Hi, we want to build our own arm for the board assembly lines: a seven-axis bench robot that takes parts from a rack and sets them down on the bench. Seven axes, because the elbow has to swing clear of the rack posts while the gripper stays put. Our automation team will build about 20 a year. It carries 5 kg including the gripper, with the load's centre up to 100 mm beyond the tool face, and reaches at least 650 mm from shoulder to tool face. The wrist must pass between posts 160 mm apart, and nothing may hang outside for trays to snag. I'd like 0.1 mm repeatability, 100°/s at base and shoulder, 150°/s at the wrist, and 150° each way at the base.

The benches have four holes for M10 bolts on a 200 mm square, reached only from below. Keep the foot within 300 mm square, cable plugs aside, and the whole thing under 35 kg so two people can lift it. Our grippers fit ISO 9409-1-31.5-4-M5 and plug in by M8, four pins: CAN and 24 V at up to 1 A. The cell cabinet gives 48 V, 24 V and CAN through one M23 cable, and has a safety relay for a stop button on the bench. If power fails, no axis may drop, and a fitter must be able to let down one jammed axis with the motor supply off. The hall is dry, with some dust.

Aim for €25,000 an arm in parts and work, and at most €30,000 for tooling in all. We have lathes, mills, sheet metal, welding and printers in house. Outside we use foundries, moulders, extruders, forges, platers, painters, board assemblers and the usual drive and bearing suppliers.

## Design

**1. What the load asks of each axis**

The worst pose is the arm stretched out level. I set J2 to J4 at 315 mm, J4 to J6 at 265 and J6 to the tool face at 157, so the reach is 737 mm. The payload is 49 N.

- J2: 49 N × 0.837 m = 41 N m, plus about 51 from the arm's own weight (an estimate): 92 N m.
- J3 and J4: about 40 N m, on the same basis.
- J5 and J6: 49 N × 0.257 m = 12.6 N m, about 14 with the wrist's own weight.
- J1 stands upright, so weight asks nothing of it. J7 feels only a load off its axis.

**2. Reducers that don't rattle at full reach**

At 737 mm, a planetary gear with 3 arcminutes of backlash moves the tool 0.64 mm. That loses against 0.1 mm, so all seven joints get strain wave reducers. Each has one encoder on its rotor and another on its output.

| Axis | Needed | Reducer rating | Motor × ratio × 65% |
|---|---|---|---|
| J2 | 92 N m | 137 | 1.4 × 120 × 0.65 = 109 |
| J3, J4 | 40 | 52 | 0.75 × 100 × 0.65 = 49 |
| J5, J6 | 14 | 16 | 0.25 × 100 × 0.65 = 16 |

J2 at 120°/s takes 92 × 2.09 / 0.65 = 296 W from a 350 W motor.

**3. A wrist that passes the posts**

I could hang each link on the side of the last one. At the wrist that puts an 87 mm long J6 drive beside a Ø75 nose housing, which is 162 mm before any cover. It loses at the 160 mm gap.

Instead each pitch joint is a drum between the two cheeks of a fork, with the whole drive inside drum and cheeks. The wrist is then 137 mm wide over its cable cover and screw heads. The reducer carries one cheek, and a thin-section bearing steadies the other. Roll and pitch joints alternate from J1 to J7.

With a flat top the wrist's cable cover would sweep 176 mm as J5 rolls, and hit the posts. So its top is rounded to 78 mm about J5's axis. What reaches furthest is then the cover's flange, 60 mm out and 50.5 to the side: 2 × √(60² + 50.5²) = 157 mm.

**4. One cartridge, seven times**

Every joint is built on the bench as a cartridge: reducer, frameless motor, rotor shaft, rear bearing, brake, two encoder discs and drive board. There are two board sizes and three motor sizes. J1 and J3 to J6 take closed hollow stock reducers, with a few holes drilled to order, because the cost aim leaves little for special gearing.

Two joints can't:

- **J2.** Size 25 is rated at 67 N m, which is too little. The closed size 32 is wider than the Ø122 drum. So J2 uses a stock cup set of size 32 in housings of our own. Four hardened Ø5 dowels on Ø40 carry its torque. At the 250 N m peak each takes 250 / (4 × 0.02) = 3.1 kN, or 160 MPa in shear.
- **J7.** The wrist body has no room for a closed unit. It takes an open flat unit, with our own end shield between gear and motor.

**5. Eight lines instead of a harness**

With all drives in the cabinet, the six axes beyond J1 would need 18 motor phases and 12 brake leads through its tube, plus the encoders' lines, all twisting in an 11.4 mm bore. With a drive board in each joint, one bus of eight lines, in 18 cores at most, runs from board to board. It is 6 mm thick to J1, 5 up to J4 and 4 beyond.

The bus twists inside a tube at the roll joints and winds in a spiral behind the pitch joints. Clips on the motor housings and anchors in the forks keep the flexing away from the plugs. The tool's lead runs on through J7 to an M8 socket in the side of the nose, clear of the gripper's plate.

**6. Stops that spare the cable**

J1, J3 and J5 work within ±170° and meet hard stops at about 171°. A J1 buffer standing directly in the pin's path would cost 16 mm at a radius of 66 mm, or 14° each way. So the pin strikes a narrow steel rocker, which presses on buffers below the deck. J3 and J5 use a sliding steel dog in the same way. The J1 pin may see 8.2 kN with the drive still pushing; that is an estimate to be tested.

**7. Holding and letting down**

Each rotor has a spring-applied brake. Through the gearing J2 holds 2 × 120 = 240 N m, J3 and J4 hold 130, and J5 and J6 hold 40, all well above the load. A selector and a guarded button on the plinth open one brake at a time while the motor rail stays dead. That board shorts its motor, so the axis sinks slowly.

**8. Links at twenty a year**

The links are hollow, with closed passages for the cable. Milled from solid, the shoulder fork would start as a block of about 20 kg, and no cutter could reach all of its hollow legs. One die-casting tool could use up the whole tooling budget. Sand-cast A356 needs only patterns and core boxes.

Walls are 4 to 5 mm, which suits the foundry more than the load: J2's peak puts only 250 N m / 40 cm³ = 6 MPa into the upper arm's neck. Aluminium also keeps the arm liftable.

**Making**

- Eight sand castings (plinth, cone, three forks, upper arm, forearm, wrist body): 2 mm of stock on machined faces. Both inner cheek faces are milled in one set-up with the drive plate's seat, so the 1.5 mm running gaps lie between machined faces.
- Housings, rings, plates, caps: turned from 6061, and most of them drilled. Seal tracks are hard anodised and polished.
- Shafts, J2's hub, J7's adapter, nose: turned from 42CrMo4.
- Stop rocker and dogs: milled from 42CrMo4 and hardened.
- Two cable covers: printed in nylon powder, so they need no mould.
- Connector panel: laser-cut sheet, left bare for the earth stud.
- Floor plugs: turned acetal.

**Assembly and service**

1. Build and run in the cartridges on the bench.
2. Screw the cone to the plinth from below. Fit the rocker, its buffers and the base ring.
3. Lower J1 in, fit the panel, and screw the shoulder fork down through its floor.
4. Fit J3 into the upper arm while its cable can still be drawn through the empty drum.
5. Set the drum between the cheeks. Push the support ring in from one side and J2 from the other, then fit the drive plate.
6. Screw J3's output ring with its stop dog, and then the elbow fork, onto J3. Repeat for forearm and wrist. Thread the crimped contacts first and push them into their plugs afterwards.
7. Set the zeros with a key or gauge pin. Test brakes, release and stop circuit.

For service, a pitch cartridge comes out sideways once it is unplugged and unclipped from the cable side and its cap, drive plate and flange screws are out.

**Check against the brief**

- 5 kg, centre 100 mm out: met by the torque sums, with 14 of 16 N m used at J5 and J6. J7 allows the centre 5.4 / 49 = 110 mm off its axis.
- Reach: met, 737 mm.
- 160 mm gap: missed in part. The wrist passes at 137 mm with J6's axis across the gap, and at 157 mm while J5 rolls and the forearm points straight through. But when the elbow swings and the gripper stays put, the forearm also tilts sideways. The cover's top reaches 47 mm back from J6's axis, so with that axis nearly across the gap a tilt of 2.5° takes all the room on its side: 78 × cos 2.5° + 47 × sin 2.5° = 80 mm. The elbow can then move only 265 × sin 2.5° = 12 mm sideways, so the wrist must get slimmer still before release.
- Nothing outside to snag: met on the arm; only the plinth and stop-button cables and the gripper's own lead are outside.
- Repeatability: to be tested.
- Speed: met by the sizing, 120°/s at base and shoulder, 180°/s at J5 and J6, which takes 14 × 3.14 / 0.65 = 68 W from a 130 W motor.
- Base swing: met, ±170°.
- Foot: met, 237 mm wide and 261 deep over the sockets, with M10 threads on the 200 mm square.
- Mass: met by estimate, 31.5 kg; weigh the first arm.
- Tool face and plug: met; the 24 V is limited at 1.6 A.
- Cabinet and stop button: open. The arm has one M23 socket and an M12 socket for the button, but the cabinet must split its 24 V into three rails and add a precharge, a safety contactor and a brake chopper to its 48 V. I still have to ask you whether it can.
- Power failure: met by the brake sums. Release: to be tested on each axis; it needs the cabinet's 24 V.
- Dust: lip seals at J1, J3 and J5; to be tested.
- €25,000 an arm and €30,000 of tooling: not costed. Sand casting, stock reducers and the shared cartridge serve them, but quotes for the patterns, core boxes, drives and machining have to settle both before release.

J2, J4 and J6 have no buffers; their castings meet if the controller fails to slow them. A link cracked by that blow could fall on someone, so these three must get buffered stops before release. That need is missed so far, and the model doesn't have these stops. At the end of J4's range only about 4 mm is left between forearm and fork, too little for a buffer. To be worked out for each of the three: the blow with the arm's weight and the drive behind it, where buffer and steel can sit in the castings, and the range that is then left.

Weak spots that are still open: the bus twists by an estimated 450° to 550° a metre at J3 and J5, so its life needs a trial. J7 has no hard stop at all, so nothing keeps an overrun from winding up the tool's lead; it must get one before release. The rolling wrist clears the posts by only 1.5 mm a side, so the arm must stand centred on the gap; how far the elbow can swing there with J6's axis upright, before the forearm's tilt uses up the room, has to be tried at the rack. The elbow fork's root and the plinth's thin walls may cast badly, so the first ones get sectioned. Brake and flat reducer sizes must be confirmed with suppliers before housings are cut.

design.py (build123d, millimetres) builds the pieces and their assembly, and ends with product, the parts list, where each made piece names the folder of its shop programs. Its other words: bodies: what moves as one, the first standing still; joins: how the copies of a body hold; joints: a tree, each at 0 in the pose drawn; couples: gears, screws, belts and cables; cables: drawn only; order: each copy with the way it comes from, and how far; show: about six seconds of the product at work; stands: false if it is held, hung or bolted down; mounted: what a wall, door or bench holds; beside: lies by the product; carries: the load of its use; yearly: how many are made in a year; spec: the ratings, loads, sizes and flows of such a product; drives: what moves each axis; tools: tool points with their payload. Part 1 of 4:

FILE: design.py
"""Seven-axis bench robot arm for 5 kg: a plinth, a base cone, and three forks with a drum in each.

Every joint is a cartridge (strain wave reducer, frameless motor, brake, two encoders, drive board).
A link's own z runs along the arm and its x along the pitch axis: +x is the drive side, -x the cable side.
A cartridge's own z points out of its output, with z = 0 at the seat of the reducer's flange.
"""

import functools
import math
from collections import defaultdict
from types import SimpleNamespace as Sizes

from build123d import *


# ---------------------------------------------------------------- axes
SHOULDER_Z = 450  # J2 above the bench
UPPER_ARM = 315  # J2 to J4
FOREARM = 265  # J4 to J6
TOOL_Z = 157  # J6 to the tool face
PAYLOAD = 5  # kg
POSE = (10, -74, 80.5, 98, -18, -20, 0)
RANGE = (170, 105, 170, 120, 170, 110, 180)  # each way from the upright arm; the controller slows an axis so that it can brake within it
SPEED = (120, 120, 150, 150, 180, 180, 300)  # degrees a second
RATED = (65, 105, 45, 45, 16, 16, 5.4)  # N m: within the reducer's rating, and the motor's through 65% efficiency
PEAK = (160, 250, 90, 90, 30, 30, 16)  # N m

# ---------------------------------------------------------------- fits and fasteners
FIT = 0.04  # a pilot is this much under its H7 bore
SNUG = 0.01  # a pilot that centres a wave generator is this much under its bore, to which it is matched
PRESS = 0.01  # a bearing's seat is k5: this much over its bore
TIGHT = 0.02  # the hole that grips a hardened dowel, or one that isn't shut in at both ends, is reamed this much under it
DRAW = 0.2  # stays open under a bolted face, so that the screws nip a bearing ring even at its least width
COAT = 0.05  # hard anodising adds this much to a diameter
BOND = 0.05  # play of a bonded seat
LOOSE = 0.12  # play in a wide bore that is milled round, and on a bought body
LEAD = 0.5  # lead-in chamfer
BREAK = 0.2  # chamfer on a cut edge that a hand meets
DOWEL_SLOT = Sizes(play=0.02, travel=1)  # where a pilot or another dowel centres a piece, the dowel that clocks it stands in a radial slot
PILOT = 2.5  # length of a short pilot
WALL = 4.5  # of the cast links
STOCK = 2  # left on cast faces that are machined
DRAFT = 1.2  # degrees, at the parting of the wrist body
# Cap screws are of class 12.9. Every screw goes in with medium thread locker.
THREAD = {  # pitch, tap drill, clearance hole, counterbore and its depth, head of ISO 4762, key
    2: Sizes(pitch=0.4, core=1.6, clear=2.2, bore=4.2, sink=2.2, head=3.8, key=1.5),
    2.5: Sizes(pitch=0.45, core=2.05, clear=2.9, bore=5, sink=2.8, head=4.5, key=2),
    3: Sizes(pitch=0.5, core=2.5, clear=3.4, bore=6, sink=3.3, head=5.5, key=2.5),
    4: Sizes(pitch=0.7, core=3.3, clear=4.5, bore=7.5, sink=4.5, head=7, key=3),
    5: Sizes(pitch=0.8, core=4.2, clear=5.5, bore=10, sink=6, head=8.5, key=4),
    6: Sizes(pitch=1, core=5, clear=6.6, bore=11, sink=7, head=10, key=5),
    10: Sizes(pitch=1.5, core=8.5, clear=11, bore=20, sink=11, head=16, key=8),
}
RUN_OUT = 3.5  # pitches that a tap drill goes past the thread
FLANGE_DEPTH = {3: 8.5, 4: 9.5, 5: 11}  # thread under a reducer's flange
BUTTON = Sizes(head=5.7, h=1.65, rim=0.25, key=2)  # ISO 7380 M3

# ---------------------------------------------------------------- plinth and cone
PLINTH = Sizes(w=235, h=130, edge=3, bevel=1, wall=5, deck=8, hole=120)
PLINTH_DRAFT = 1  # the walls lean for the sand
BENCH = Sizes(square=200, m=10, depth=18, boss=26, boss_h=28)  # bolted from under the bench
FOOT = Sizes(pcd=190, n=6, phase=30, m=10, screw=25, depth=17, pad=30, pad_h=14, grip=10, dowel=8, dowel_l=16)
PANEL = Sizes(w=130, h=80, t=3, corner=8, z=62, seat=115, pad=108, window_w=96, window_h=56, pitch_x=114, pitch_z=64, m=4, screw=10)
SUPPLY = Sizes(at=(-22, 0), thread=20, pitch=1.5, flange=28, mouth=23, out=24, deep=8, back=16, pins=6.5)  # M23 hybrid socket
STOP_PORT = Sizes(at=(32, 0), thread=16, pitch=1.5, flange=20, mouth=12, out=12, deep=8, back=12)  # M12 A-coded socket
RELEASE = Sizes(at=(6, 15), thread=16, pitch=1, thread_l=15, head=18, head_h=4, button=12, sunk=2, back=26)  # guarded brake release button
SELECTOR = Sizes(at=(6, -12), thread=16, pitch=1, back=26, head=18, head_h=3, knob=15, knob_h=10, grip=4, ways=8)  # chooses the brake: none, or J1 to J7
TICKS = Sizes(pcd=24, length=4, w=1, deep=0.3)  # engraved round the selector
EARTH = Sizes(at=(-10, -22), m=4, screw=12, nut=7, nut_h=3.2)  # stud in the bare panel
LUG = Sizes(ring=8.5, hole=4.3, t=0.8, neck=7.8, barrel=4, barrel_l=4.8, sleeve=4.9, sleeve_l=10.5, wire=2.4)  # crimp ring terminal
CONE = Sizes(foot=226, top=182, h=157, wall=5, mouth=212, pad_h=10, boss=24, boss_h=26, deck=7, turret=115)
BASE_RING = Sizes(od=176, h=6.5, spigot=170, spigot_h=3, bore=156, seal=(150, 160, 5), sleeve=146)
# The hard stops of the roll axes. A hardened pin meets a hardened steel piece, which lies between two buffers of 60 Shore D polyurethane
BUFFER = Sizes(preload=0.08, edge=0.15)  # its far end is bonded to the pocket; edge: its chamfer, in diameters
# J1 meets its stop at 171.2 degrees each way: a pin in a lug of the fork tips a rocker that stands in a pocket of the cone's deck. Heights count from the deck.
# An overrun at full speed brings 20 J, which take 8 mm and 5.2 kN at the pin; with the drive's peak behind it, 12 mm and 8.2 kN
J1_STOP = Sizes(d=8, length=40, seat=30, at=(-65.5, 0), boss=24, lug=59, x=67, pocket=24, wall=5, relief=(22, -32), buffer=(20, 16), buffer_z=-10.5)
ROCKER = Sizes(t=12, waist=9, blend=6, foot_z=-35, foot=11, paddle=15, head_z=13, head=12, crown=3.5, play=0.2)  # foot, head: their widths
STOP_PLUG = Sizes(d=18, length=40, nose=8)
PANEL_NUT = Sizes(over=4, h=3)  # a socket's nut: across flats over its thread, height
STOP_BOX = Sizes(at=(-263, 497), turn=-85, w=68, h=53, corner=5, wall=2.5, seam=36, screws=52, collar=27, collar_h=18, head=38, head_h=15, stem=18,
                 travel=5, gland=20, gland_l=20, gland_z=16)

# ---------------------------------------------------------------- forks
# Rows: height, outer face on the cable side, on the drive side, half width, half width of the flat, fullness of the corners.
# The cheeks' inner faces are milled out to the diameter "faced" in one set-up with the drive plate's seat, and so are the drums' ends: no running gap is left as cast.
ROUND = 0.54  # the fullness of a round section
FLOOR_PLUG = Sizes(cap=36, cap_seat=32)  # closes the hole through which the cable is fed
HOLE_PLUG = Sizes(hole=12, head=14, head_h=0.8, length=8, wall=2, grip=0.4)  # does the same in the shoulder's floor
SHOULDER = Sizes(
    name="Shoulder", half_in=49.5, floor=73, crown=(32, 52), corner=7, edge=4, wall=5,
    rows=[(0, 88.5, 88.5, 88.5, 2, ROUND), (25, 86, 86, 86, 2, ROUND), (50, 84.2, 84.2, 83.5, 3, ROUND), (70, 84, 84, 79, 8, ROUND),
          (90, 84, 84, 70.5, 27, 0.58), (110, 84, 84, 64.5, 54, 0.72), (132, 84, 84, 66.5, 63.5, 0.86), (143, 84, 84, 69, 66.5, 0.87), (156, 84, 84, 69.5, 67.5, 0.88)],
    plate=134, plate_t=6.5, pcd=124, m=4, sunk=10, proud=16, depth=11, cap=76, cap_seat=72, plug=(5, 6),
    web=6, hub_screw=14, spigot=4.5, faced=144, boss=84, lip_id=140, lip_h=6, rim_h=7, way=11, way_z=59, well=30, screw=35, cable=5)
ELBOW = Sizes(
    name="Elbow", z=189, half_in=43, floor=24, crown=None, corner=9, edge=3, wall=WALL,
    rows=[(0, 67, 67, 67, 2, ROUND), (14, 69, 66.5, 66.5, 4, ROUND), (36, 74.5, 65, 63, 16, 0.6), (60, 75, 64, 60, 37, 0.68),
          (85, 75, 64, 58.5, 51, 0.8), (105, 75, 64, 58, 55.5, 0.86), (126, 75, 64, 58, 56, 0.86)],
    plate=111, plate_t=5, pcd=103, m=3, sunk=8, proud=12, depth=8, cap=62, cap_seat=59, plug=(4, 4), web=3.5, hub_screw=12, spigot=3,
    root_pcd=88, root_m=5, root_screw=25, root_depth=11.5, pilot=124, pad=(33, 29), faced=120, way=16, cable=5)
WRIST = Sizes(
    name="Wrist", z=161, half_in=35, floor=28, crown=None, corner=12, edge=2.5, wall=4,
    rows=[(0, 53, 53, 53, 2, ROUND), (14, 53.5, 53.2, 53, 3, ROUND), (32, 57, 55, 52.5, 10, 0.57), (50, 58, 56, 52.5, 29, 0.66),
          (72, 58, 56, 53.5, 47, 0.8), (90, 58, 56, 54, 51.5, 0.87), (104, 58, 56, 54, 52, 0.88)],
    plate=101, plate_t=5, pcd=93, m=3, sunk=8, proud=12, depth=8, cap=54, cap_seat=51, plug=(4, 4), web=3.5, hub_screw=12, spigot=3,
    root_pcd=63, root_m=4, root_screw=30, root_depth=10.6, pilot=96, pad=(25, 20), faced=127, way=12, cable=4)
PLATE_SCREWS = 12  # every second one is sunk
PLATE_PLUGS = (75, 165, 255, 345)  # jacking holes, closed by set screws
# Zeros. J2, J4, J6: a gauge pin through one jacking hole and the cheek into the drum. J1, J3, J5, J7: a key in two notches.
MASTER = Sizes(angle=PLATE_PLUGS[1], depth=4, boss=8, key=3, key_deep=1, key_l=7)
ROOT_ANGLES = [side + a for side in (90, 270) for a in (-33.75, -11.25, 11.25, 33.75)]  # screws in a fork's floor
ROOT_PILOT = 3
DOWEL = Sizes(d=4, length=10, angle=90)  # clocks a link on its reducer, and a fork on its output ring
CAP = Sizes(proud=1, t=1.5, spigot=4.5, wall=2.4, groove_z=-2.5, lip=0.25, lead=0.8)  # lip: behind it a cap's O-ring catches
VENT = Sizes(d=2.5, at=(-31, 0))  # lets the air out from under J2's cap; the other caps breathe through the cable tubes
O_RING = Sizes(cord=1.5, gland=1.3, groove=2)  # greased and squeezed by 13%, it holds a cap or keeps a bearing from creeping
CLIP = Sizes(w=7, t=1, reach=9.5, m=3, angle=165)  # P-clip that anchors the cable at elbow and wrist
BOARD_CLIP = Sizes(w=5, t=1, reach=6.5, m=2.5)  # P-clip under a board's screw, which holds the moving cable to the motor housing
GROMMET = Sizes(hole=12, bore=5, t=1.5, od=15, lip=1.8, face=17)  # slit, in a hole that passes the plug; with two ties it anchors the cable at the shoulder
TIE = Sizes(w=2.5, t=1, head_l=5, head_w=4.7, head_h=3.6)
NOSE_HOLES = Sizes(y=21, z=24, seat=66, m=4, plug=4, pad=12, length=9)  # two plugged fixture holes in the elbow fork
# Long covers: radii round the axis and at the tail, the tail's centre (along the fork) at the foot and at the top, height, the two screws beside the tail.
ELBOW_HOOD = Sizes(r=48, tail=26, foot=62, top=78, h=12, edge=4, ears=(-43, 41))
WRIST_HOOD = Sizes(r=43, tail=20, foot=54, top=96, h=21, edge=4, ears=(-51, 27), crown=78)  # crown: radius of its top round J5's axis, so that it can roll between the posts
HOOD = Sizes(wall=2, flange=2, ear=8, ear_screw=6, ear_depth=5, screws=(45, 105, 255, 315), sunk=(15, 75, 135, 195, 225, 285, 345))

# ---------------------------------------------------------------- drums
UPPER = Sizes(half=48, drum=61, flare=68, neck=(46, 56), blend=9, tube=67, step=82, round=5, waist=28)
FORE = Sizes(half=41.5, drum=53, flare=56.5, neck=(40, 48), blend=7, tube=53, step=87, round=5, waist=19)
HAND = Sizes(
    half=33.5, wall=4, faced=136,
    rows=[(0, 33.5, 33.5, 57.5, 51, 0.87), (25, 33.5, 33.5, 54.5, 47, 0.87), (50, 33.5, 33.5, 45.5, 34, 0.86), (70, 33.5, 33.5, 37, 14, 0.7),
          (84, 35.5, 35.5, 36.5, 3, ROUND), (100, 37.3, 37.3, 37.3, 1.5, ROUND), (116, 37.5, 37.5, 37.5, 1.5, ROUND)])
SEAT_RING = 13  # metal behind a reducer's seat, which takes its screws
SEAT_GAP = 48  # in the ring behind J2, where the cable turns into the neck
BEARING_LIP = 4  # shoulder behind a support bearing
# Rings of the roll joints: outer diameter, lengths of the bright and the dark ring, lip seal, bore of the dark ring's skirt, circle and floor of its stop groove.
# The dog's track in the dark ring lies between two diameters, and its nose reaches the groove through a window on a third.
J3_RINGS = Sizes(od=134, bright=14, dark=17, seal=(100, 110, 5), skirt=92, recess=76, stop_pcd=120, stop_z=21, track=(96, 122), window=118, buffer=(12, 20))
J5_RINGS = Sizes(od=106, bright=10, dark=13, seal=(88, 98, 5), skirt=83, recess=54, stop_pcd=76, stop_z=19.5, track=(72, 94), window=76, buffer=(10, 15))
# A pin in the bright ring runs in the groove and meets the dog. It is slack in the casting, and comes out with the ring.
# An overrun at full speed brings J3 8 J (5 mm and 3.1 kN at the pin, 4.9 kN with the drive's peak) and J5 1.8 J (2 mm, 1.7 and 2.6 kN)
ROLL_STOP = Sizes(at=171, d=6, length=24, slack=6.1, groove=7, roof=1.5, corner=2.2, window=4, window_to=15, buffer_at=20, play=0.15)  # window_to, buffer_at: degrees from the dog
SEAL = Sizes(lip=0.6, rim=0.2)  # a lip seal is this much under its shaft and over its bore; it is greased, and runs on polished hard anodising
RING = Sizes(lip=2.5, gap=0.5, web=7.5, screw=20, hub_screw=16, relief=0.2)
NOSE_CAP = Sizes(h=4.5, face=65, web=1.2)
NOSE = Sizes(d=52, z=137, ring=44, ring_z=141, clock=90, skirt=49.2, pilot=1.5, pcd=30, screws=(75, 105, 165, 195, 255, 285), pin=135, m=3, screw=12, web=5.5,
             seat_bore=23)
# The M8 A-coded socket looks sideways out of a flat on the nose, so that its plug stays clear of any tool's plate
TOOL_PORT = Sizes(thread=10, pitch=0.75, flange=13, mouth=8, out=7.5, deep=7, back=10, z=133.5, flat=21, flat_z=126, well=18, well_z=139.5, cable=3)
TOOL = Sizes(rim=40, pcd=31.5, m=5, depth=8, recess=20, recess_h=6, pin=5, pin_h=6)  # ISO 9409-1-31.5-4-M5

# ---------------------------------------------------------------- joint cartridges
# Latching board connectors of two rows. ends: housing beyond the contacts; mated: socket and plug together; tails: of the bus sockets, which are surface mounted,
# so that nothing stands through the board over the encoder discs; pin, hole: of the motor sockets; mouth, y, rise: where the bus leaves its plug.
LARGE_PORT = Sizes(series="Harwin Datamate L-Tek", amps=3, pitch=2, ends=6.1, h=5.6, mated=9, tails=5, pin=0.5, hole=0.8, columns=9, mouth=6, y=22, rise=3.5, grams=2)
SMALL_PORT = Sizes(series="Harwin Gecko", amps=2, pitch=1.25, ends=5.3, h=4.9, mated=8, tails=4, pin=0.4, hole=0.55, columns=8, mouth=6, y=15.5, rise=3, grams=1)
LEAD_PORT = Sizes(columns=8, tails=3)  # motor, thermistor and brake
# The rear of a cartridge. The shaft steps down from its bearing to the brake's hexagon, and to the end that carries the encoder.
# The skirt has a window for the motor's plug, and a flat on which the bus lies clear of the support ring.
LARGE = Sizes(name="large", tail=20, shoulder=22, hexagon=17, end=16.6, bearing=(20, 32, 7), race=23.8, bearing_name="6804", wave=1.6, washer=(26.4, 31.6, 0.4), preload=50,
              brake=54, brake_l=14, brake_pcd=47, brake_m=4, brake_screw=16, brake_watts=7, disc=39, skirt=(56.5, 70), window=25.5, bridge=19, flat=29.5, board_pcd=63, board_hole=14,
              lead_r=31.5, port=LARGE_PORT, grams=Sizes(washer=0.7, brake=175, disc=22))
SMALL = Sizes(name="small", tail=17, shoulder=19.4, hexagon=14.5, end=13.8, bearing=(17, 26, 5), race=19.9, bearing_name="6803", wave=1.2, washer=(21.4, 25.6, 0.3), preload=30,
              brake=43, brake_l=12, brake_pcd=37.5, brake_m=3, brake_screw=12, brake_watts=4, disc=30, skirt=(46.8, 56), window=16, bridge=16, flat=24.4, board_pcd=51.2, board_hole=12,
              lead_r=25.9, port=SMALL_PORT, grams=Sizes(washer=0.3, brake=95, disc=11))
SKIRT = Sizes(flat=60, corner=5, play=1, relief=1)  # the flat's angle; the window's corners, and its play beside the plug; the gap under the board's bridge
# What carries the output's angle back through the rotor: diameter, bore, and outside, length and grams of its bush.
TUBE_13 = Sizes(d=13, bore=11.4, bush=15, bush_l=10, grams=3.3)
TUBE_10 = Sizes(d=10, bore=8.4, bush=12, bush_l=10, grams=2.6)
TUBE_8 = Sizes(d=8, bore=6.5, bush=10, bush_l=10, grams=2.1)
ROD_5 = Sizes(d=5, bore=3, bush=7, bush_l=8, grams=1.1, length=110)  # solid; bore: the hole in its encoder hub
TUBE_FLANGE = Sizes(t=1.5, h=4.5, gap=1, wall=2, head=2)  # lies under the output screws and bridges the input shaft; the tube's head sits on it
MOTOR_85 = Sizes(od=85, stack=13, winding=5.5, gap_d=63, bore=51, rim=2.2, slots=18, poles=20, torque=1.4, watts=350, grams=(164, 158, 121))
MOTOR_70 = Sizes(od=70, stack=10, winding=5, gap_d=51, bore=40, rim=2, slots=18, poles=20, torque=0.75, watts=270, grams=(89, 103, 72))
MOTOR_50 = Sizes(od=50, stack=8, winding=4, gap_d=35, bore=26, rim=1.6, slots=18, poles=20, torque=0.25, watts=130, grams=(40, 43, 33))
MOTOR = Sizes(gap=0.6, overhang=2, magnet=2.5, back=4.5, room=1, shoulder=1, lead=1.6)  # overhang: magnets beyond the stack; back: from the reducer to them
# Reducers: flange and its screws, body, output face with its threads and dowel, hollow shaft, input end and its threads.
# 25 and 20 are stock hollow units, whose outputs are drilled to order: for the dowel, and 25 for the eight M6 in the shoulder's floor.
# J5 and J6 take hollow units of the flat series, drawn with estimated sizes
SIZE_25 = Sizes(name="25", od=115, ft=9, pcd=102, n=12, m=4, screw=20, body=90, depth=27.5, out_z=21, out_d=76, out_pcd=56, out_n=8, out_m=6, out_depth=10,
                bore=29, shaft=35, in_d=42, in_l=6, in_pcd=35.5, in_m=3, in_screw=10, web=6, motor=MOTOR_85, rear=LARGE, tube=TUBE_13)
SIZE_20 = Sizes(name="20", od=95, ft=8, pcd=84, n=12, m=3, screw=16, body=74, depth=25.5, out_z=19, out_d=62, out_pcd=46, out_n=8, out_m=4, out_depth=8,
                bore=21, shaft=26, in_d=34, in_l=6, in_pcd=27.5, in_m=3, in_screw=10, web=6, motor=MOTOR_70, rear=LARGE, tube=TUBE_13)
SIZE_17 = Sizes(name="17", od=84, ft=7, pcd=74, n=12, m=3, screw=16, body=64, depth=17, out_z=17, out_d=54, out_pcd=38, out_n=8, out_m=4, out_depth=8,
                bore=14, shaft=17, in_d=27, in_l=3, in_pcd=22.2, in_m=2, in_screw=16, web=13.5, motor=MOTOR_50, rear=SMALL, tube=TUBE_10)
REDUCER = Sizes(proud=3, shaft_out=1, in_n=6, in_depth=1.5, play=0.05)  # in_depth: of the input's threads, in diameters
# J7 has no room for a closed unit. It takes the open flat one, 70 x 17.5, whose wave generator rides on our rotor shaft; an end shield lies between it and the motor.
# The flexspline's brim is fixed and the circular spline is the output. body, depth: of the shield's spigot.
SIZE_14 = Sizes(name="14", od=70, ft=18.5, pcd=64, n=8, m=3, screw=30, body=55, depth=2, out_z=20.5, out_d=49, out_pcd=43, out_n=8, out_m=3, out_depth=4.5,
                bore=11, in_pcd=15.5, in_m=2, in_screw=10, in_depth=6, motor=MOTOR_50, rear=SMALL, tube=TUBE_8)
HAT = Sizes(inside=35, wall=0.5, brim=2.5, plug_z=14, plug=5)  # that flexspline, and the place and width of its wave generator
FLAT_SHIELD = Sizes(t=3, relief=1, rim=58, gap=0.5, boss=31, lip=1, bearing=(20, 27, 4), race=23, shoulder=22, grams=(2.4, 3.4))
ADAPTER = Sizes(t=2, skirt=1.5, boss=37, h=7, relief=22, screw=6)  # J7's tube flange, which brings the output's screw circle in to the nose's
# J2 needs a size 32, whose closed unit is wider than the drum. It is built from the stock cup set, a crossed roller bearing and housings of our own.
# Four of its twelve screws tie the cartridge together, and the rest go on into the drum. The joints of its housings are sealed with liquid gasket.
# Four hardened dowels carry its torque from the flexspline's boss, which is reamed to order, through the hub into the drive plate: 3.1 kN and 160 MPa each at the peak.
SIZE_32 = Sizes(name="32", od=114, ft=49.5, pcd=100, n=12, m=5, screw=65, ties=(15, 165, 195, 345), tie=55, depth=0, out_z=59, out_d=50, out_pcd=40, out_n=8, out_m=6,
                out_depth=9.5, pins=(0, 90, 180, 270), pin_d=5, pin_l=30, motor=MOTOR_85, rear=LARGE, tube=ROD_5)
CUP = Sizes(od=110, width=14, teeth=81.4, rim=80.7, inside=77.8, wall=1, corner=3.5, reach=23.8, boss=52, boss_t=6.8, bore=26, m=5, screw=16,
            plug=77.2, balls=(64.4, 69), hub=31.4, hub_out=6.2, shaft=14, keyway=2.3)
ROLLER = Sizes(bore=50, od=80, width=13, race=64, inner_stop=57, outer_stop=74, grams=(113, 157))  # stops: the shoulders for its two rings
GEAR_CASE = Sizes(flange=6, skirt=4.5, room=86, spigot=88, top=60, washer=3, plate_hole=12)
BEARING_CAP = Sizes(pcd=96, m=3, screw=12, seat=55.5, depth=7, well=9)  # it has screws of its own, and wells over the heads of the flange screws
SHIELD = Sizes(t=4, web=2.5, boss=40, gap=1.3, lip=1.2, land=2)  # closes the gear's grease room, and holds the rotor's fixed bearing between a lip and a snap ring
SNAP_RING = Sizes(t=1, w=1.75, groove=33, slot=1.1, gap=4)  # SB 32, whose lack of lugs keeps it clear of the bearing's inner ring
KEY = Sizes(w=5, h=3, length=16, depth=1.9, slot=4.97)  # DIN 6885-3, tight in a P9 slot
CIRCLIPS = {14: Sizes(t=1, groove=13.4, slot=1.1, back=2.1, lug=3.5), 20: Sizes(t=1.2, groove=19, slot=1.3, back=2.6, lug=4)}  # DIN 471
GEARING = (  # J1 to J7: reducer, its series, ratio, rated torque, grams of housing, output and input, the brake's torque
    (SIZE_25, "25", 120, 67, (1428, 420, 200), 2), (SIZE_32, "32", 120, 137, (445, 178, 267), 2), *[(SIZE_20, "20 high-torque", 100, 52, (938, 276, 120), 1.3)] * 2,
    *[(SIZE_17, "17 flat", 100, 16, (460, 140, 60), 0.4)] * 2, (SIZE_14, "14 flat", 81, 5.4, (207, 95, 28), 0.4))
HOUSING = Sizes(flange=3, sleeve=2, wall=3, end_play=0.5, lip=0.8, floats=0.4)  # floats: the rear bearing's outer ring, behind its lip
COLLAR = Sizes(t=1.5, over=4)  # of a rotor shaft, on which the magnets stop
TAIL_RELIEF = 0.2  # a rotor shaft is this much thinner behind its bearing
WAVE_GIVE = 0.3  # a wave washer is drawn this much higher than its gap
# The brakes are slim hollow ones made to order, of estimated sizes
BRAKE = Sizes(plate=2, disc=3, play=0.06, sink=4, screws=(0, 120, 240))
# Encoders: two absolute discs in one plane, each on a hub that stops on a shoulder and has a set screw, whose nylon tip spares the thin tube.
# Their poles are 2 and 1.28 wide, so the field of one has died away at the other's sensor.
# From the brake: gap, the rotor hub's web, gap, the output hub, disc, room for the sensor.
ENCODER = Sizes(gap=0.7, web=4, between=0.8, hub=4.5, disc=1.3, air=1.4, seat=3.7, collar=0.8, rotor=(30, 44), output=(15, 29), m=2.5, screw=4, thread=5, access=2.7)
BOARD = Sizes(t=1.6, m=2.5, screw=8, depth=7.5, hole=2.7, screws=(0, 120, 240))
SUPPORT_BIG = (88.9, 101.6, 6.35)  # thin section bearings opposite the pitch drives
SUPPORT_SMALL = (76.2, 88.9, 6.35)
SUPPORT = Sizes(wall=2.5, shoulder=2, end_play=0.4, sunk=0.5, window=14, hole_x=68.5, race=2.2)
# Reducers' seats: J1 above the fork's lower face, J2, J4 and J6 from the middle of the drum, J7 from the wrist's centre.
J1_SEAT, J2_SEAT, J4_SEAT, J6_SEAT, J7_SEAT = 15, 12, 35, 29, 99
ROLL_CLOCK, PITCH_CLOCK = -90, 180  # how the cartridges are turned in their seats, for the cables

for r in (SIZE_32, SIZE_25, SIZE_20, SIZE_17, SIZE_14):  # heights along a cartridge
    r.rotor_z = -r.depth - (HOUSING.end_play if r is SIZE_14 else MOTOR.back)
    r.rotor_end = r.rotor_z - r.motor.stack - 2 * MOTOR.overhang
    r.stack_z = r.rotor_z - MOTOR.overhang
    r.stack_end = r.stack_z - r.motor.stack
    r.wall_z = r.stack_end - r.motor.winding - MOTOR.room
    r.bearing_z = r.wall_z - HOUSING.lip - HOUSING.floats
    r.brake_z = r.bearing_z - r.rear.bearing[2] - r.rear.wave
    r.ring_z = r.brake_z - r.rear.brake_l - ENCODER.gap
    r.tail_z = r.ring_z - ENCODER.web
    r.hub_z = r.tail_z - ENCODER.between
    r.tube_z = r.hub_z - ENCODER.seat
    r.disc_z = r.hub_z - ENCODER.hub - ENCODER.disc
    r.board_z = r.disc_z - ENCODER.air
    r.barrel = r.motor.od + 2 * HOUSING.wall
for r in (SIZE_25, SIZE_20, SIZE_17, SIZE_14):
    r.flange, r.sleeve, r.ties, r.pins, r.pin_d = HOUSING.flange, r.body + 2 * HOUSING.sleeve, (), (DOWEL.angle,), DOWEL.d
for r in (SIZE_25, SIZE_20, SIZE_17):  # the closed units; link_z and hole: where the next link bears, and its opening; neck_z: where the tube's head sits
    r.input_z = -r.depth - r.in_l
    r.head_z = r.input_z - r.web
    r.link_z, r.neck_z, r.hole = r.out_z + TUBE_FLANGE.t, r.out_z + TUBE_FLANGE.h, r.shaft + 2 * (TUBE_FLANGE.gap + TUBE_FLANGE.wall) + 1
SIZE_14.link_z = SIZE_14.neck_z = SIZE_14.out_z + ADAPTER.h
FLAT_SHIELD.bearing_z = FLAT_SHIELD.gap + FLAT_SHIELD.bearing[2]
for rear in (LARGE, SMALL):  # widths of the bus and the motor socket
    rear.port.w, rear.lead_port = ((n - 1) * rear.port.pitch + rear.port.ends for n in (rear.port.columns, LEAD_PORT.columns))
SIZE_32.flange, SIZE_32.sleeve, SIZE_32.link_z, SIZE_32.hole = GEAR_CASE.flange, SIZE_32.barrel, SIZE_32.out_z, GEAR_CASE.plate_hole
CUP.seat = SHIELD.t + CUP.width
CUP.face = CUP.seat + CUP.reach
CUP.screw_z = CUP.face - CUP.boss_t - GEAR_CASE.washer
CUP.hub_z = SHIELD.t - CUP.hub_out
ROLLER.z = SIZE_32.out_z - PILOT - ROLLER.width
SHIELD.bearing_z = CUP.hub_z - SHIELD.gap - SHIELD.lip
SHIELD.end = SHIELD.bearing_z - LARGE.bearing[2]
SNAP_RING.z = SHIELD.end - SNAP_RING.t
SHIELD.groove_z = SNAP_RING.z - (SNAP_RING.slot - SNAP_RING.t) / 2
SHIELD.back = SNAP_RING.z - SHIELD.land
for rings, r, fork in ((J3_RINGS, SIZE_20, ELBOW), (J5_RINGS, SIZE_17, WRIST)):  # heights of a roll joint's rings
    rings.reducer, rings.fork = r, fork
    rings.top = r.ft + RING.lip + rings.seal[2]
    rings.face = rings.top + RING.gap + rings.dark
    rings.seat = fork.z - rings.face
    rings.end = rings.seat + rings.top - rings.bright - 0.1
    rings.pin_z = rings.stop_z - RING.gap - ROLL_STOP.length
    rings.nose_z, rings.track_z = min(rings.top + RING.gap, r.out_z - PILOT), rings.stop_z + ROLL_STOP.roof
for fork, drum, r, seat, bearing in ((SHOULDER, UPPER, SIZE_32, J2_SEAT, SUPPORT_BIG), (ELBOW, FORE, SIZE_20, J4_SEAT, SUPPORT_BIG), (WRIST, HAND, SIZE_17, J6_SEAT, SUPPORT_SMALL)):
    fork.drum, fork.reducer, fork.seat, fork.bearing, fork.bore = drum, r, seat, bearing, r.od + 1
    fork.length, fork.cable_x, fork.drive_x, fork.cheek = fork.rows[-1][:4]
    fork.bearing_x = SUPPORT.sunk - drum.half
    fork.plate_h = fork.drive_x - seat - r.link_z
    fork.master = fork.plug[0] - 1
    fork.recess = fork.plate + 0.4
    fork.ring_l = fork.cable_x + fork.bearing_x + bearing[2]
    fork.groove_z = bearing[2] / 2 - fork.ring_l
    drum.fork = fork
UPPER.rings, FORE.rings = J3_RINGS, J5_RINGS
SHOULDER.z = SHOULDER_Z - SHOULDER.length
CONE.seat = SHOULDER.z + J1_SEAT - PLINTH.h - HOUSING.flange
CONE.floor = CONE.h - BASE_RING.spigot_h
J1_STOP.steps = ((ROCKER.t + 2 * (J1_STOP.buffer[1] - BUFFER.preload), J1_STOP.buffer_z - J1_STOP.buffer[0] / 2), J1_STOP.relief)  # of the pocket: length and floor
J1_STOP.sole = ROCKER.foot_z - ROCKER.t / 2
SHOULDER.output_z = J1_SEAT + SIZE_25.out_z
SHOULDER.link_z = J1_SEAT + SIZE_25.link_z
SHOULDER.screw_z = SHOULDER.output_z + SHOULDER.screw - SIZE_25.out_depth + 1.5
ELBOW.hood, WRIST.hood = ELBOW_HOOD, WRIST_HOOD

UP = (Align.CENTER, Align.CENTER, Align.MIN)
DOWN = (Align.CENTER, Align.CENTER, Align.MAX)


# ================================================================ shapes that many pieces share
def polar(pcd, angles):
    """Points on a bolt circle."""
    return [(pcd / 2 * math.cos(math.radians(a)), pcd / 2 * math.sin(math.radians(a))) for a in angles]


def spread(n, phase=None):
    """n even angles, by default half a step off the x axis."""
    return [(180 / n if phase is None else phase) + 360 * k / n for k in range(n)]


def grid(across, along):
    """The four corners of a rectangle."""
    return [(sx * across / 2, sy * along / 2) for sx, sy in ((1, 1), (-1, 1), (-1, -1), (1, -1))]


def chamfered(corners):
    """A half section from corners (diameter, z) or (diameter, z, chamfer), as points (radius, z)."""
    points, out = [Vector(c[0] / 2, c[1]) for c in corners], []
    for k, (p, corner) in enumerate(zip(points, corners)):
        ends = [p + (q - p).normalized() * corner[2] for q in (points[k - 1], points[(k + 1) % len(points)])] if len(corner) > 2 else [p]
        out += [(round(e.X, 4), round(e.Y, 4)) for e in ends]
    return out


def turned(section):
    """The sketch of a turned piece's half section."""
    with BuildSketch(Plane.XZ) as sketch:
        with BuildLine():
            Polyline(*chamfered(section), close=True)
        make_face()
    return sketch.sketch


def blended(section):
    """The sketch of a cast or moulded half section, from corners (diameter, z) or (diameter, z, radius)."""
    with BuildSketch(Plane.XZ) as sketch:
        with BuildLine():
            Polyline(*[(c[0] / 2, c[1]) for c in section], close=True)
        make_face()
        for d, z, radius in (c for c in section if len(c) > 2):
            fillet(sketch.vertices().sort_by_distance((d / 2, z, 0))[0], radius)
    return sketch.sketch


def make_turned(section):
    with BuildPart() as piece:
        revolve(turned(section), Axis.Z)
    return piece.part


def make_blended(section):
    with BuildPart() as piece:
        revolve(blended(section), Axis.Z)
    return piece.part


def ring(bore, outside, low, high, edge=None):
    """The half section of a plain ring."""
    return [(d, z, edge) if edge else (d, z) for d, z in ((bore, low), (outside, low), (outside, high), (bore, high))]


def drill_depth(m, depth):
    return depth + RUN_OUT * THREAD[m].pitch


@functools.cache
def tapped(m, depth):
    """A blind tapped hole from z = 0 down: the thread, the tap drill's run-out and its point."""
    core, deep = THREAD[m].core, drill_depth(m, depth)
    return make_turned([(0, 0), (m, 0), (m, -depth), (core, -depth), (core, -deep), (0, -deep - 0.18 * core)])


def bored(d, depth):
    """A seat from z = 0 down, with its lead-in."""
    return make_turned([(0, 0), (d + 2 * LEAD, 0), (d, -LEAD), (d, -depth), (0, -depth)])


def edge_break(d):
    """The chamfer at the mouth of a recess, from z = 0 down."""
    return make_turned([(0, BREAK), (d + 4 * BREAK, BREAK), (d - 2 * BREAK, -2 * BREAK), (0, -2 * BREAK)])


def slot_ends(at):
    """Centres of the inner and the outer end of a dowel's slot."""
    return [Vector(at) + Vector(at).normalized() * way * DOWEL_SLOT.travel / 2 for way in (-1, 1)]


def dowel_slot(d, at):
    """The sketch of that slot."""
    with BuildSketch() as slot:
        SlotCenterPoint(at, slot_ends(at)[1], d + DOWEL_SLOT.play)
    return slot.sketch


def key_notch(d):
    """The notch for a zero key in a rim, on the +y side and from z = 0 down."""
    with BuildPart() as notch:
        with BuildSketch(), Locations((0, (d + MASTER.key) / 2)):
            SlotCenterToCenter(MASTER.key, MASTER.key, rotation=90)
        extrude(amount=-MASTER.key_l)
    return notch.part


def drive_face(x, z=0):
    """A face on the drive side; its angles count from the link's z."""
    return Plane((x, 0, z), x_dir=(0, 0, 1), z_dir=(1, 0, 0))


def cable_face(x, z=0):
    """A face on the cable side, x from the middle."""
    return Plane((-x, 0, z), x_dir=(0, 0, 1), z_dir=(-1, 0, 0))


def under(z):
    """A face that looks down."""
    return Plane((0, 0, z), x_dir=(1, 0, 0), z_dir=(0, 0, -1))


def flank(z, r=0):
    """A face beside the axis that looks along -x."""
    return Plane((-r, 0, z), x_dir=(0, 1, 0), z_dir=(-1, 0, 0))


def eased(rows, count=13):
    """Rows at even heights, on curves that pass through the given ones and never overshoot them."""
    steps = [b[0] - a[0] for a, b in zip(rows, rows[1:])]
    rates = [[(v - u) / h for u, v in zip(a, b)] for a, b, h in zip(rows, rows[1:], steps)]
    slopes = [rates[0], *([2 * p * q / (p + q) if p * q > 0 else 0 for p, q in zip(a, b)] for a, b in zip(rates, rates[1:])), rates[-1]]
    out = []
    for i in range(count):
        z = rows[0][0] + i * sum(steps) / (count - 1)
        k = max(k for k in range(len(steps)) if rows[k][0] <= z)
        t, h = (z - rows[k][0]) / steps[k], steps[k]
        out.append([(1 + 2 * t) * (1 - t) ** 2 * a + t * (1 - t) ** 2 * h * p + t * t * (3 - 2 * t) * b + t * t * (t - 1) * h * q
                    for a, b, p, q in zip(rows[k], rows[k + 1], slopes[k], slopes[k + 1])])
    return out


def link_section(z, cable_x, drive_x, wide, flat, full, lean=0):
    """A link's section: a flat on each side, joined by crowned corners that give the casting its draft; lean steepens them at the parting."""
    with BuildLine() as outline:
        for x, way in ((drive_x, 1), (-cable_x, -1)):
            corner = [(0, wide), (full * x, wide - lean * full * abs(x)), (x, flat + full * (wide - flat)), (x, flat)]
            Bezier(*[(u, -way * v, z) for u, v in corner])
            Line((x, -way * flat, z), (x, way * flat, z))
            Bezier(*[(u, way * v, z) for u, v in corner[::-1]])
    return Face(outline.wire())


def inset(rows, wall):
    """The rows of the room inside a wall."""
    return [(z, a - wall, b - wall, wide - wall, max(flat - 1.3 * wall, 2), full) for z, a, b, wide, flat, full in rows]


def flowing(rows, head=None, lean=0):
    """A body lofted through rows; the first (head = 0) or last (head = -1) section is swung round the pitch axis to close it."""
    sections = [link_section(*row, lean) for row in eased(rows)]
    with BuildPart() as body:
        loft(sections)
        if head is not None:
            half = split(sections[head], Plane.ZX, mode=Mode.PRIVATE)
            revolve(half.faces(), Axis((0, 0, rows[head][0]), (1 if head else -1, 0, 0)), 180)
    return body.part


def creases(part, where):
    """The edges at which two faces meet at an angle, and whose middle passes the test."""
    faces = {}
    for face in part.faces():
        for edge in face.edges():
            faces.setdefault(edge, []).append(face)
    return [e for e, (a, *b) in faces.items() if b and where(e @ 0.5) and a.normal_at(e @ 0.5).get_angle(b[0].normal_at(e @ 0.5)) > 15]


# ================================================================ plinth, panel and cone
FOOT_SCREWS = polar(FOOT.pcd, spread(FOOT.n, FOOT.phase))
FOOT_DOWELS = polar(FOOT.pcd, (0, 180))
BENCH_BOLTS = grid(BENCH.square, BENCH.square)
PANEL_SCREWS = grid(PANEL.pitch_x, PANEL.pitch_z)
PANEL_HOLES = [(part.at, part.thread + 0.3) for part in (SUPPLY, STOP_PORT, RELEASE, SELECTOR)]
PANEL_FACE = Plane((0, PANEL.seat, PANEL.z), x_dir=(-1, 0, 0), z_dir=(0, 1, 0))


@functools.cache
def plinth_outside():
    with BuildPart() as box:
        with BuildSketch():
            RectangleRounded(PLINTH.w + 2, PLINTH.w + 2, 2 * PLINTH.edge)
        extrude(amount=PLINTH.h, taper=PLINTH_DRAFT)
    return box.part


@functools.cache
def plinth_room():
    """The cored inside, less the bolt bosses and the panel's pad."""
    inside = PLINTH.w + 2 - 2 * PLINTH.wall
    with BuildPart() as room:
        with BuildSketch():
            RectangleRounded(inside, inside, 2 * PLINTH.edge)
        extrude(amount=PLINTH.h - PLINTH.deck, taper=PLINTH_DRAFT)
        fillet(room.edges().group_by(Axis.Z)[-1], PLINTH.edge)
        Cylinder(PLINTH.hole / 2, PLINTH.h, align=UP)
        with BuildSketch():
            with Locations(*grid(inside, inside)):
                RectangleRounded(*[inside - BENCH.square + BENCH.boss] * 2, BENCH.boss / 2)
        extrude(amount=BENCH.boss_h, mode=Mode.SUBTRACT)
        with Locations(*[(x, y, PLINTH.h) for x, y in FOOT_SCREWS + FOOT_DOWELS]):
            Cylinder(FOOT.pad / 2, FOOT.pad_h, align=DOWN, mode=Mode.SUBTRACT)
        with BuildSketch(PANEL_FACE.offset(PANEL.pad - PANEL.seat)):
            RectangleRounded(PANEL.w + 4, PANEL.h + 4, PANEL.corner)
        extrude(amount=PLINTH.w / 2 - PANEL.pad, mode=Mode.SUBTRACT)
    return room.part


def make_plinth():
    with BuildPart() as plinth:
        add(plinth_outside())
        chamfer(plinth.edges().group_by(Axis.Z)[-1], PLINTH.bevel)
        add(plinth_room(), mode=Mode.SUBTRACT)
        with Locations(under(0)), Locations(*BENCH_BOLTS):
            add(tapped(BENCH.m, BENCH.depth), mode=Mode.SUBTRACT)
        with Locations(under(PLINTH.h - FOOT.pad_h)), Locations(*FOOT_SCREWS):
            CounterBoreHole(THREAD[FOOT.m].clear / 2, THREAD[FOOT.m].bore / 2, FOOT.pad_h - FOOT.grip, FOOT.pad_h)
        with Locations(*[(x, y, PLINTH.h) for x, y in FOOT_DOWELS]):
            Cylinder((FOOT.dowel - TIGHT) / 2, FOOT.pad_h, align=DOWN, mode=Mode.SUBTRACT)
        with BuildSketch(PANEL_FACE):
            RectangleRounded(PANEL.w + 1, PANEL.h + 1, PANEL.corner)
        extrude(amount=PLINTH.wall, mode=Mode.SUBTRACT)
        with BuildSketch(PANEL_FACE):
            RectangleRounded(PANEL.window_w, PANEL.window_h, PANEL.corner)
        extrude(amount=PANEL.pad - PANEL.seat, mode=Mode.SUBTRACT)
        with Locations(PANEL_FACE), Locations(*PANEL_SCREWS):
            Cylinder(PANEL.m / 2, PANEL.seat - PANEL.pad, align=DOWN, mode=Mode.SUBTRACT)
    return plinth.part


def make_connector_panel():
    with BuildPart() as panel:
        with BuildSketch():
            RectangleRounded(PANEL.w, PANEL.h, PANEL.corner)
            with Locations(*PANEL_SCREWS, EARTH.at):
                Circle(THREAD[PANEL.m].clear / 2, mode=Mode.SUBTRACT)
            for at, hole in PANEL_HOLES:
                with Locations(at):
                    Circle(hole / 2, mode=Mode.SUBTRACT)
        extrude(amount=PANEL.t)
        with BuildSketch(Plane.XY.offset(PANEL.t)), Locations(SELECTOR.at), PolarLocations(TICKS.pcd / 2, SELECTOR.ways):
            SlotOverall(TICKS.length, TICKS.w)
        extrude(amount=-TICKS.deep, mode=Mode.SUBTRACT)
    return panel.part


def cone_d(z):
    """The cone's outer diameter at a height."""
    return CONE.foot + (CONE.top - CONE.foot) * z / CONE.h


@functools.cache
def cone_room():
    """The cored inside, less the pads of screws, dowels and stop."""
    deck, bore, stop = CONE.floor - CONE.deck, SIZE_25.sleeve - 2 * STOCK, J1_STOP
    with BuildPart() as room:
        revolve(blended([(0, 0), (CONE.mouth, 0), (cone_d(CONE.pad_h) - 2 * CONE.wall, CONE.pad_h),
                         (cone_d(deck) - 2 * CONE.wall, deck, 4), (bore + 8, deck, 4), (bore + 8, CONE.seat - SEAT_RING - 6, 3), (bore, CONE.seat - SEAT_RING), (bore, CONE.seat), (0, CONE.seat)]), Axis.Z)
        with BuildSketch():
            with PolarLocations((FOOT.pcd + CONE.boss) / 2, FOOT.n, FOOT.phase):
                SlotCenterToCenter(CONE.boss, CONE.boss)
        extrude(amount=CONE.boss_h, mode=Mode.SUBTRACT)
        with BuildSketch():
            with PolarLocations((FOOT.pcd + CONE.boss) / 2, len(FOOT_DOWELS)):
                SlotCenterToCenter(CONE.boss, 2 * FOOT.dowel)
        extrude(amount=CONE.pad_h, mode=Mode.SUBTRACT)
        for length, floor in (stop.steps[0], (stop.relief[0], stop.sole)):
            with BuildSketch(Plane.XY.offset(CONE.floor)), Locations((stop.x - stop.pocket / 2 - stop.wall, 0)):
                RectangleRounded(CONE.foot / 4, length + 2 * stop.wall, stop.wall, align=(Align.MIN, Align.CENTER))
            extrude(amount=floor - stop.wall, mode=Mode.SUBTRACT)
    return room.part


def make_base_cone():
    r, floor, stop = SIZE_25, CONE.floor, J1_STOP
    with BuildPart() as cone:
        revolve(turned([(0, 0), (CONE.foot, 0), (CONE.top, CONE.h), (BASE_RING.spigot, CONE.h, LEAD), (BASE_RING.spigot, floor),
                        (CONE.turret, floor), (CONE.turret, CONE.seat), (0, CONE.seat)]), Axis.Z)
        add(cone_room(), mode=Mode.SUBTRACT)
        with Locations((0, 0, CONE.seat)):
            add(bored(r.sleeve, SEAT_RING + 4), mode=Mode.SUBTRACT)
            with Locations(*flange_holes(r)):
                add(tapped(r.m, FLANGE_DEPTH[r.m]), mode=Mode.SUBTRACT)
        for length, low in stop.steps:  # the rocker's pocket, which leaves a flat on the turret
            with BuildSketch(Plane.XY.offset(floor + low)), Locations((stop.x, 0)):
                RectangleRounded(stop.pocket, length, ROCKER.t / 2)
            extrude(amount=CONE.h, mode=Mode.SUBTRACT)
        with BuildSketch(Plane.XY.offset(floor)), Locations((stop.x, 0)):
            SlotCenterToCenter(ROCKER.foot, ROCKER.t)
        extrude(amount=stop.sole, mode=Mode.SUBTRACT)
        with Locations((0, 0, CONE.h)):
            add(key_notch(CONE.top), mode=Mode.SUBTRACT)
        with Locations(under(0)):
            with Locations(*FOOT_SCREWS):
                add(tapped(FOOT.m, FOOT.depth), mode=Mode.SUBTRACT)
            with Locations(FOOT_DOWELS[0]):
                Cylinder(FOOT.dowel / 2, CONE.pad_h, align=DOWN, mode=Mode.SUBTRACT)
        extrude(dowel_slot(FOOT.dowel, FOOT_DOWELS[1]), CONE.pad_h, mode=Mode.SUBTRACT)
    return cone.part


def rocker_outline():
    """Seen along the radius: a round foot and a round head, each on a neck that lets it roll, and the paddle between them."""
    k, (low, high) = ROCKER, rocker_paddle()
    neck = math.sqrt(k.t ** 2 - k.waist ** 2) / 2 - LEAD
    side = [(k.waist / 2, k.foot_z + neck), (k.t / 2, low), (k.t / 2, high), (k.waist / 2, k.head_z - neck)]
    with BuildSketch(Plane.YZ) as outline:
        Polygon(*side, *[(-y, z) for y, z in side[::-1]], align=None)
        with Locations((0, k.foot_z - LOOSE / 2)):
            Circle((k.t - LOOSE) / 2)
        with Locations((0, k.head_z)):
            Circle(k.t / 2)
        fillet(outline.vertices().filter_by(lambda v: abs(abs(v.X) - k.waist / 2) < LEAD), k.blend)
        with Locations((0, k.head_z + k.crown)):
            Rectangle(k.t, k.t, align=(Align.CENTER, Align.MIN), mode=Mode.SUBTRACT)
    return outline.sketch


def rocker_paddle():
    return J1_STOP.buffer_z - ROCKER.paddle / 2, J1_STOP.buffer_z + ROCKER.paddle / 2

def make_stop_rocker():
    """Takes the blow of J1's stop pin; z = 0 on the deck, in the middle of the pocket."""
    k, (low, high), half = ROCKER, rocker_paddle(), J1_STOP.pocket / 2 - ROCKER.play
    with BuildPart() as rocker:
        extrude(rocker_outline(), half, both=True)
        with Locations((k.head - half, 0, high)):  # the head stands inside the fork's lip
            Box(2 * half, 2 * k.t, -k.foot_z, align=(Align.MIN, Align.CENTER, Align.MIN), mode=Mode.SUBTRACT)
        with Locations(*[(side * (k.foot + half) / 2, 0, low) for side in (1, -1)]):
            Box(half, 2 * k.t, -k.foot_z, align=DOWN, mode=Mode.SUBTRACT)
    return rocker.part


# ================================================================ forks
FORKS = {fork.z: fork for fork in (SHOULDER, ELBOW, WRIST)}
NOSE_POINTS = [(NOSE_HOLES.z - ELBOW.length, side * NOSE_HOLES.y) for side in (1, -1)]


def flange_holes(r):
    return polar(r.pcd, spread(r.n))


def seat_holes(r):
    """The flange screws that go into the link."""
    return polar(r.pcd, [a for a in spread(r.n) if a not in r.ties])


def output_holes(r):
    return polar(r.out_pcd, spread(r.out_n))


def output_pins(r):
    return polar(r.out_pcd, r.pins)


def master_hole(fork):
    return polar(fork.pcd, [MASTER.angle])


def stop_pin(rings, clock=0):
    return polar(rings.stop_pcd, [clock])


def ear_holes(fork):
    return [(fork.hood.ears[0], side * fork.hood.ears[1]) for side in (1, -1)]


def cheek_holes(fork, drive_side):
    """On the cable side the holes stand half a step off, so that the cable passes between two."""
    return polar(fork.pcd, spread(PLATE_SCREWS, 0 if drive_side else None))


@functools.cache
def fork_slot(z, grown=0):
    """The gap between the cheeks of the fork that stands at z; grown: with the wall round it."""
    fork = FORKS[z]
    reach, floor, top = fork.rows[0][3] + 12, fork.floor - grown, fork.length + fork.cheek + 12
    with BuildPart() as slot:
        with BuildSketch(Plane.YZ) as side:
            if fork.crown:  # the floor falls away to front and rear
                flat, low = fork.crown
                Polygon((-reach, low - grown), (-flat, floor), (flat, floor), (reach, low - grown), (reach, top), (-reach, top), align=None)
                fillet(side.vertices().filter_by(lambda v: abs(v.X) < reach), 2 * flat)
            else:
                Polygon((-reach, floor), (reach, floor), (reach, top), (-reach, top), align=None)
        extrude(amount=fork.half_in + grown, both=True)
        fillet(slot.edges().filter_by(lambda e: abs((e @ 0.5).X) > 1 and (e @ 0.5).Z < floor + 1), fork.corner + grown)
    return slot.part


@functools.cache
def fork_skin(z):
    """The outer body of a fork: one loft, swung round the axis at its head, less the gap."""
    fork = FORKS[z]
    with BuildPart() as skin:
        add(flowing(fork.rows, head=-1))
        add(fork_slot(z), mode=Mode.SUBTRACT)
        fillet(creases(skin.part, lambda p: p.Z > 1 and abs(p.X) < fork.half_in + 0.1), fork.edge)
    return skin.part


@functools.cache
def fork_room(z):
    """The cored hollow of root and legs."""
    fork = FORKS[z]
    with BuildPart() as room:
        add(flowing(inset(fork.rows, fork.wall)))
        add(fork_slot(z, fork.wall + 1), mode=Mode.SUBTRACT)
        with Locations(drive_face(0, fork.length)):  # the cheeks are solid round their bores
            Cylinder(fork.cheek + 1, 3 * fork.cable_x, mode=Mode.SUBTRACT)
        if fork is SHOULDER:
            revolve(turned(ring(fork.lip_id - 2 * STOCK, 3 * fork.rows[0][3], -1, fork.rim_h)), Axis.Z, mode=Mode.SUBTRACT)
            with Locations((0, 0, fork.output_z - PILOT - STOCK)):  # boss on the J1 output, with a well and a way for the cable
                Cylinder(fork.boss / 2, fork.floor - fork.output_z + PILOT, align=UP, mode=Mode.SUBTRACT)
                high = fork.way_z - fork.output_z + PILOT + STOCK
                Cylinder(fork.well / 2, high, align=UP)
                Box(fork.boss / 2 + 2, fork.way, high, align=(Align.MAX, Align.CENTER, Align.MIN))
            with Locations((-SUPPORT.hole_x, 0, fork.length - fork.cheek)):  # window from the leg to the bore
                Box(SUPPORT.window, SUPPORT.window + 4, 2 * (fork.cheek - fork.bore / 2 + 2 * STOCK))
            with BuildSketch(Plane.XY.offset(fork.rim_h + 1 - STOCK)), Locations((-J1_STOP.lug, 0)):  # lug of the stop pin
                RectangleRounded(2 * J1_STOP.boss, J1_STOP.boss, 4, align=(Align.MAX, Align.CENTER))
            extrude(amount=STOCK + J1_STOP.seat, mode=Mode.SUBTRACT)
        else:
            with BuildSketch():  # pads for the root screws
                with Locations((0, fork.pad[1] + fork.root_pcd / 2), (0, -fork.pad[1] - fork.root_pcd / 2)):
                    RectangleRounded(2 * fork.pad[0], fork.root_pcd, 6)
            extrude(amount=fork.floor + fork.corner, mode=Mode.SUBTRACT)
            with Locations(cable_face(fork.cable_x, fork.length)), Locations(*ear_holes(fork)):
                Cylinder(HOOD.ear / 2, fork.wall + HOOD.ear_depth, align=DOWN, mode=Mode.SUBTRACT)
        if fork is ELBOW:
            with Locations(cable_face(NOSE_HOLES.seat - NOSE_HOLES.length, fork.length)), Locations(*NOSE_POINTS):
                Cylinder(NOSE_HOLES.pad / 2, 2 * NOSE_HOLES.length, align=UP, mode=Mode.SUBTRACT)
    return room.part


def make_fork(fork):
    """What all three forks share: a bore, a recess and twelve threads in each cheek, and the hole for the gauge pin."""
    with BuildPart() as body:
        add(fork_skin(fork.z))
        add(fork_room(fork.z), mode=Mode.SUBTRACT)
        for drive_side, face in ((True, drive_face(fork.drive_x, fork.length)), (False, cable_face(fork.cable_x, fork.length))):
            with Locations(face):
                with Locations((0, 0, 1)):
                    Cylinder(fork.recess / 2, fork.plate_t + 1, align=DOWN, mode=Mode.SUBTRACT)
                add(edge_break(fork.recess), mode=Mode.SUBTRACT)
                with Locations((0, 0, -fork.plate_t)):
                    add(bored(fork.bore, fork.cable_x - fork.half_in), mode=Mode.SUBTRACT)
                    with Locations(*cheek_holes(fork, drive_side)):
                        add(tapped(fork.m, fork.depth), mode=Mode.SUBTRACT)
        with Locations(drive_face(0, fork.length)), Locations(*master_hole(fork)):
            Cylinder(fork.master / 2, fork.drive_x, align=UP, mode=Mode.SUBTRACT)
    return body.part


def make_shoulder_fork():
    fork, r = SHOULDER, SIZE_25
    with BuildPart() as body:
        add(make_fork(fork))
        lip = BASE_RING.sleeve - LOOSE  # carries the seal's sleeve
        revolve(turned([(fork.lip_id, -fork.lip_h), (lip, -fork.lip_h, LEAD), (lip, 0), (fork.lip_id, 0)]), Axis.Z)
        with Locations((0, 0, -fork.lip_h)):
            Cylinder(fork.lip_id / 2, fork.lip_h + fork.rim_h + 1, align=UP, mode=Mode.SUBTRACT)
        with Locations((*J1_STOP.at, fork.rim_h + 1)):
            Cylinder((J1_STOP.d - TIGHT) / 2, J1_STOP.seat, align=UP, mode=Mode.SUBTRACT)
        with Locations((0, 0, MASTER.key_l)):
            add(key_notch(2 * fork.rows[0][3]), mode=Mode.SUBTRACT)
        with Locations(under(fork.output_z - PILOT)):
            Cylinder(fork.boss / 2 + 1, STOCK + 1, align=UP, mode=Mode.SUBTRACT)
            add(bored(r.out_d, PILOT + TUBE_FLANGE.t), mode=Mode.SUBTRACT)
        with Locations((0, 0, fork.link_z)):
            Cylinder(r.hole / 2, TUBE_FLANGE.h, align=UP, mode=Mode.SUBTRACT)
            with Locations(*output_pins(r)):
                Cylinder(DOWEL.d / 2, DOWEL.length / 2, align=UP, mode=Mode.SUBTRACT)
        with Locations((0, 0, fork.floor + 1)):
            Cylinder(HOLE_PLUG.hole / 2, fork.floor + 1 - fork.link_z, align=DOWN, mode=Mode.SUBTRACT)
            with Locations(*output_holes(r)):
                CounterBoreHole(THREAD[r.out_m].clear / 2, THREAD[r.out_m].bore / 2, fork.floor + 1 - fork.screw_z, fork.floor + 1 - fork.output_z)
    return body.part


def root_holes(fork):
    return polar(fork.root_pcd, ROOT_ANGLES)


def cable_slot(fork):
    """Centres of the ends of the slot by which the cable leaves the leg, and the slot's depth."""
    return -fork.cheek - 4, -fork.bore / 2, fork.cable_x - fork.half_in - fork.wall - 1


def make_arm_fork(fork):
    """The elbow or wrist fork, which stands on an output ring."""
    screw = THREAD[fork.root_m]
    start, end, deep = cable_slot(fork)
    with BuildPart() as body:
        add(make_fork(fork))
        with Locations(under(0)):
            add(bored(fork.pilot, ROOT_PILOT), mode=Mode.SUBTRACT)
        with Locations((0, 0, fork.floor)):
            add(bored(FLOOR_PLUG.cap_seat, fork.wall + 2), mode=Mode.SUBTRACT)
            with Locations(*root_holes(fork)):
                CounterBoreHole(screw.clear / 2, screw.bore / 2, screw.sink, fork.floor)
        with Locations((0, 0, ROOT_PILOT)), Locations(*polar(fork.root_pcd, [DOWEL.angle])):
            Cylinder(DOWEL.d / 2, DOWEL.length / 2 + 1, align=UP, mode=Mode.SUBTRACT)
        with BuildSketch(cable_face(fork.cable_x + 1, fork.length)):
            with Locations(((start + end) / 2, 0)):
                SlotCenterToCenter(end - start, fork.way)
        extrude(amount=-deep - 1, mode=Mode.SUBTRACT)
        with Locations(cable_face(fork.cable_x + 1, fork.length)), Locations(*ear_holes(fork)):
            add(tapped(fork.m, HOOD.ear_depth + 1), mode=Mode.SUBTRACT)
    return body.part


def make_elbow_fork():
    with BuildPart() as body:
        add(make_arm_fork(ELBOW))
        with Locations(cable_face(ELBOW.cable_x, ELBOW.length)), Locations(*NOSE_POINTS):
            CounterBoreHole(NOSE_HOLES.m / 2, THREAD[3].bore / 2, ELBOW.cable_x - NOSE_HOLES.seat, ELBOW.cable_x - NOSE_HOLES.seat + NOSE_HOLES.length)
    return body.part


def make_wrist_fork():
    return make_arm_fork(WRIST)


# ================================================================ drums
DRUMS = {drum.half: drum for drum in (UPPER, FORE, HAND)}


def seat_ring_section(fork, outside):
    """The cast ring behind a pitch cartridge's seat, along the pitch axis."""
    seat = fork.seat - fork.reducer.flange
    return ring(fork.reducer.sleeve - 2 * STOCK, outside, seat - SEAT_RING, seat + STOCK)
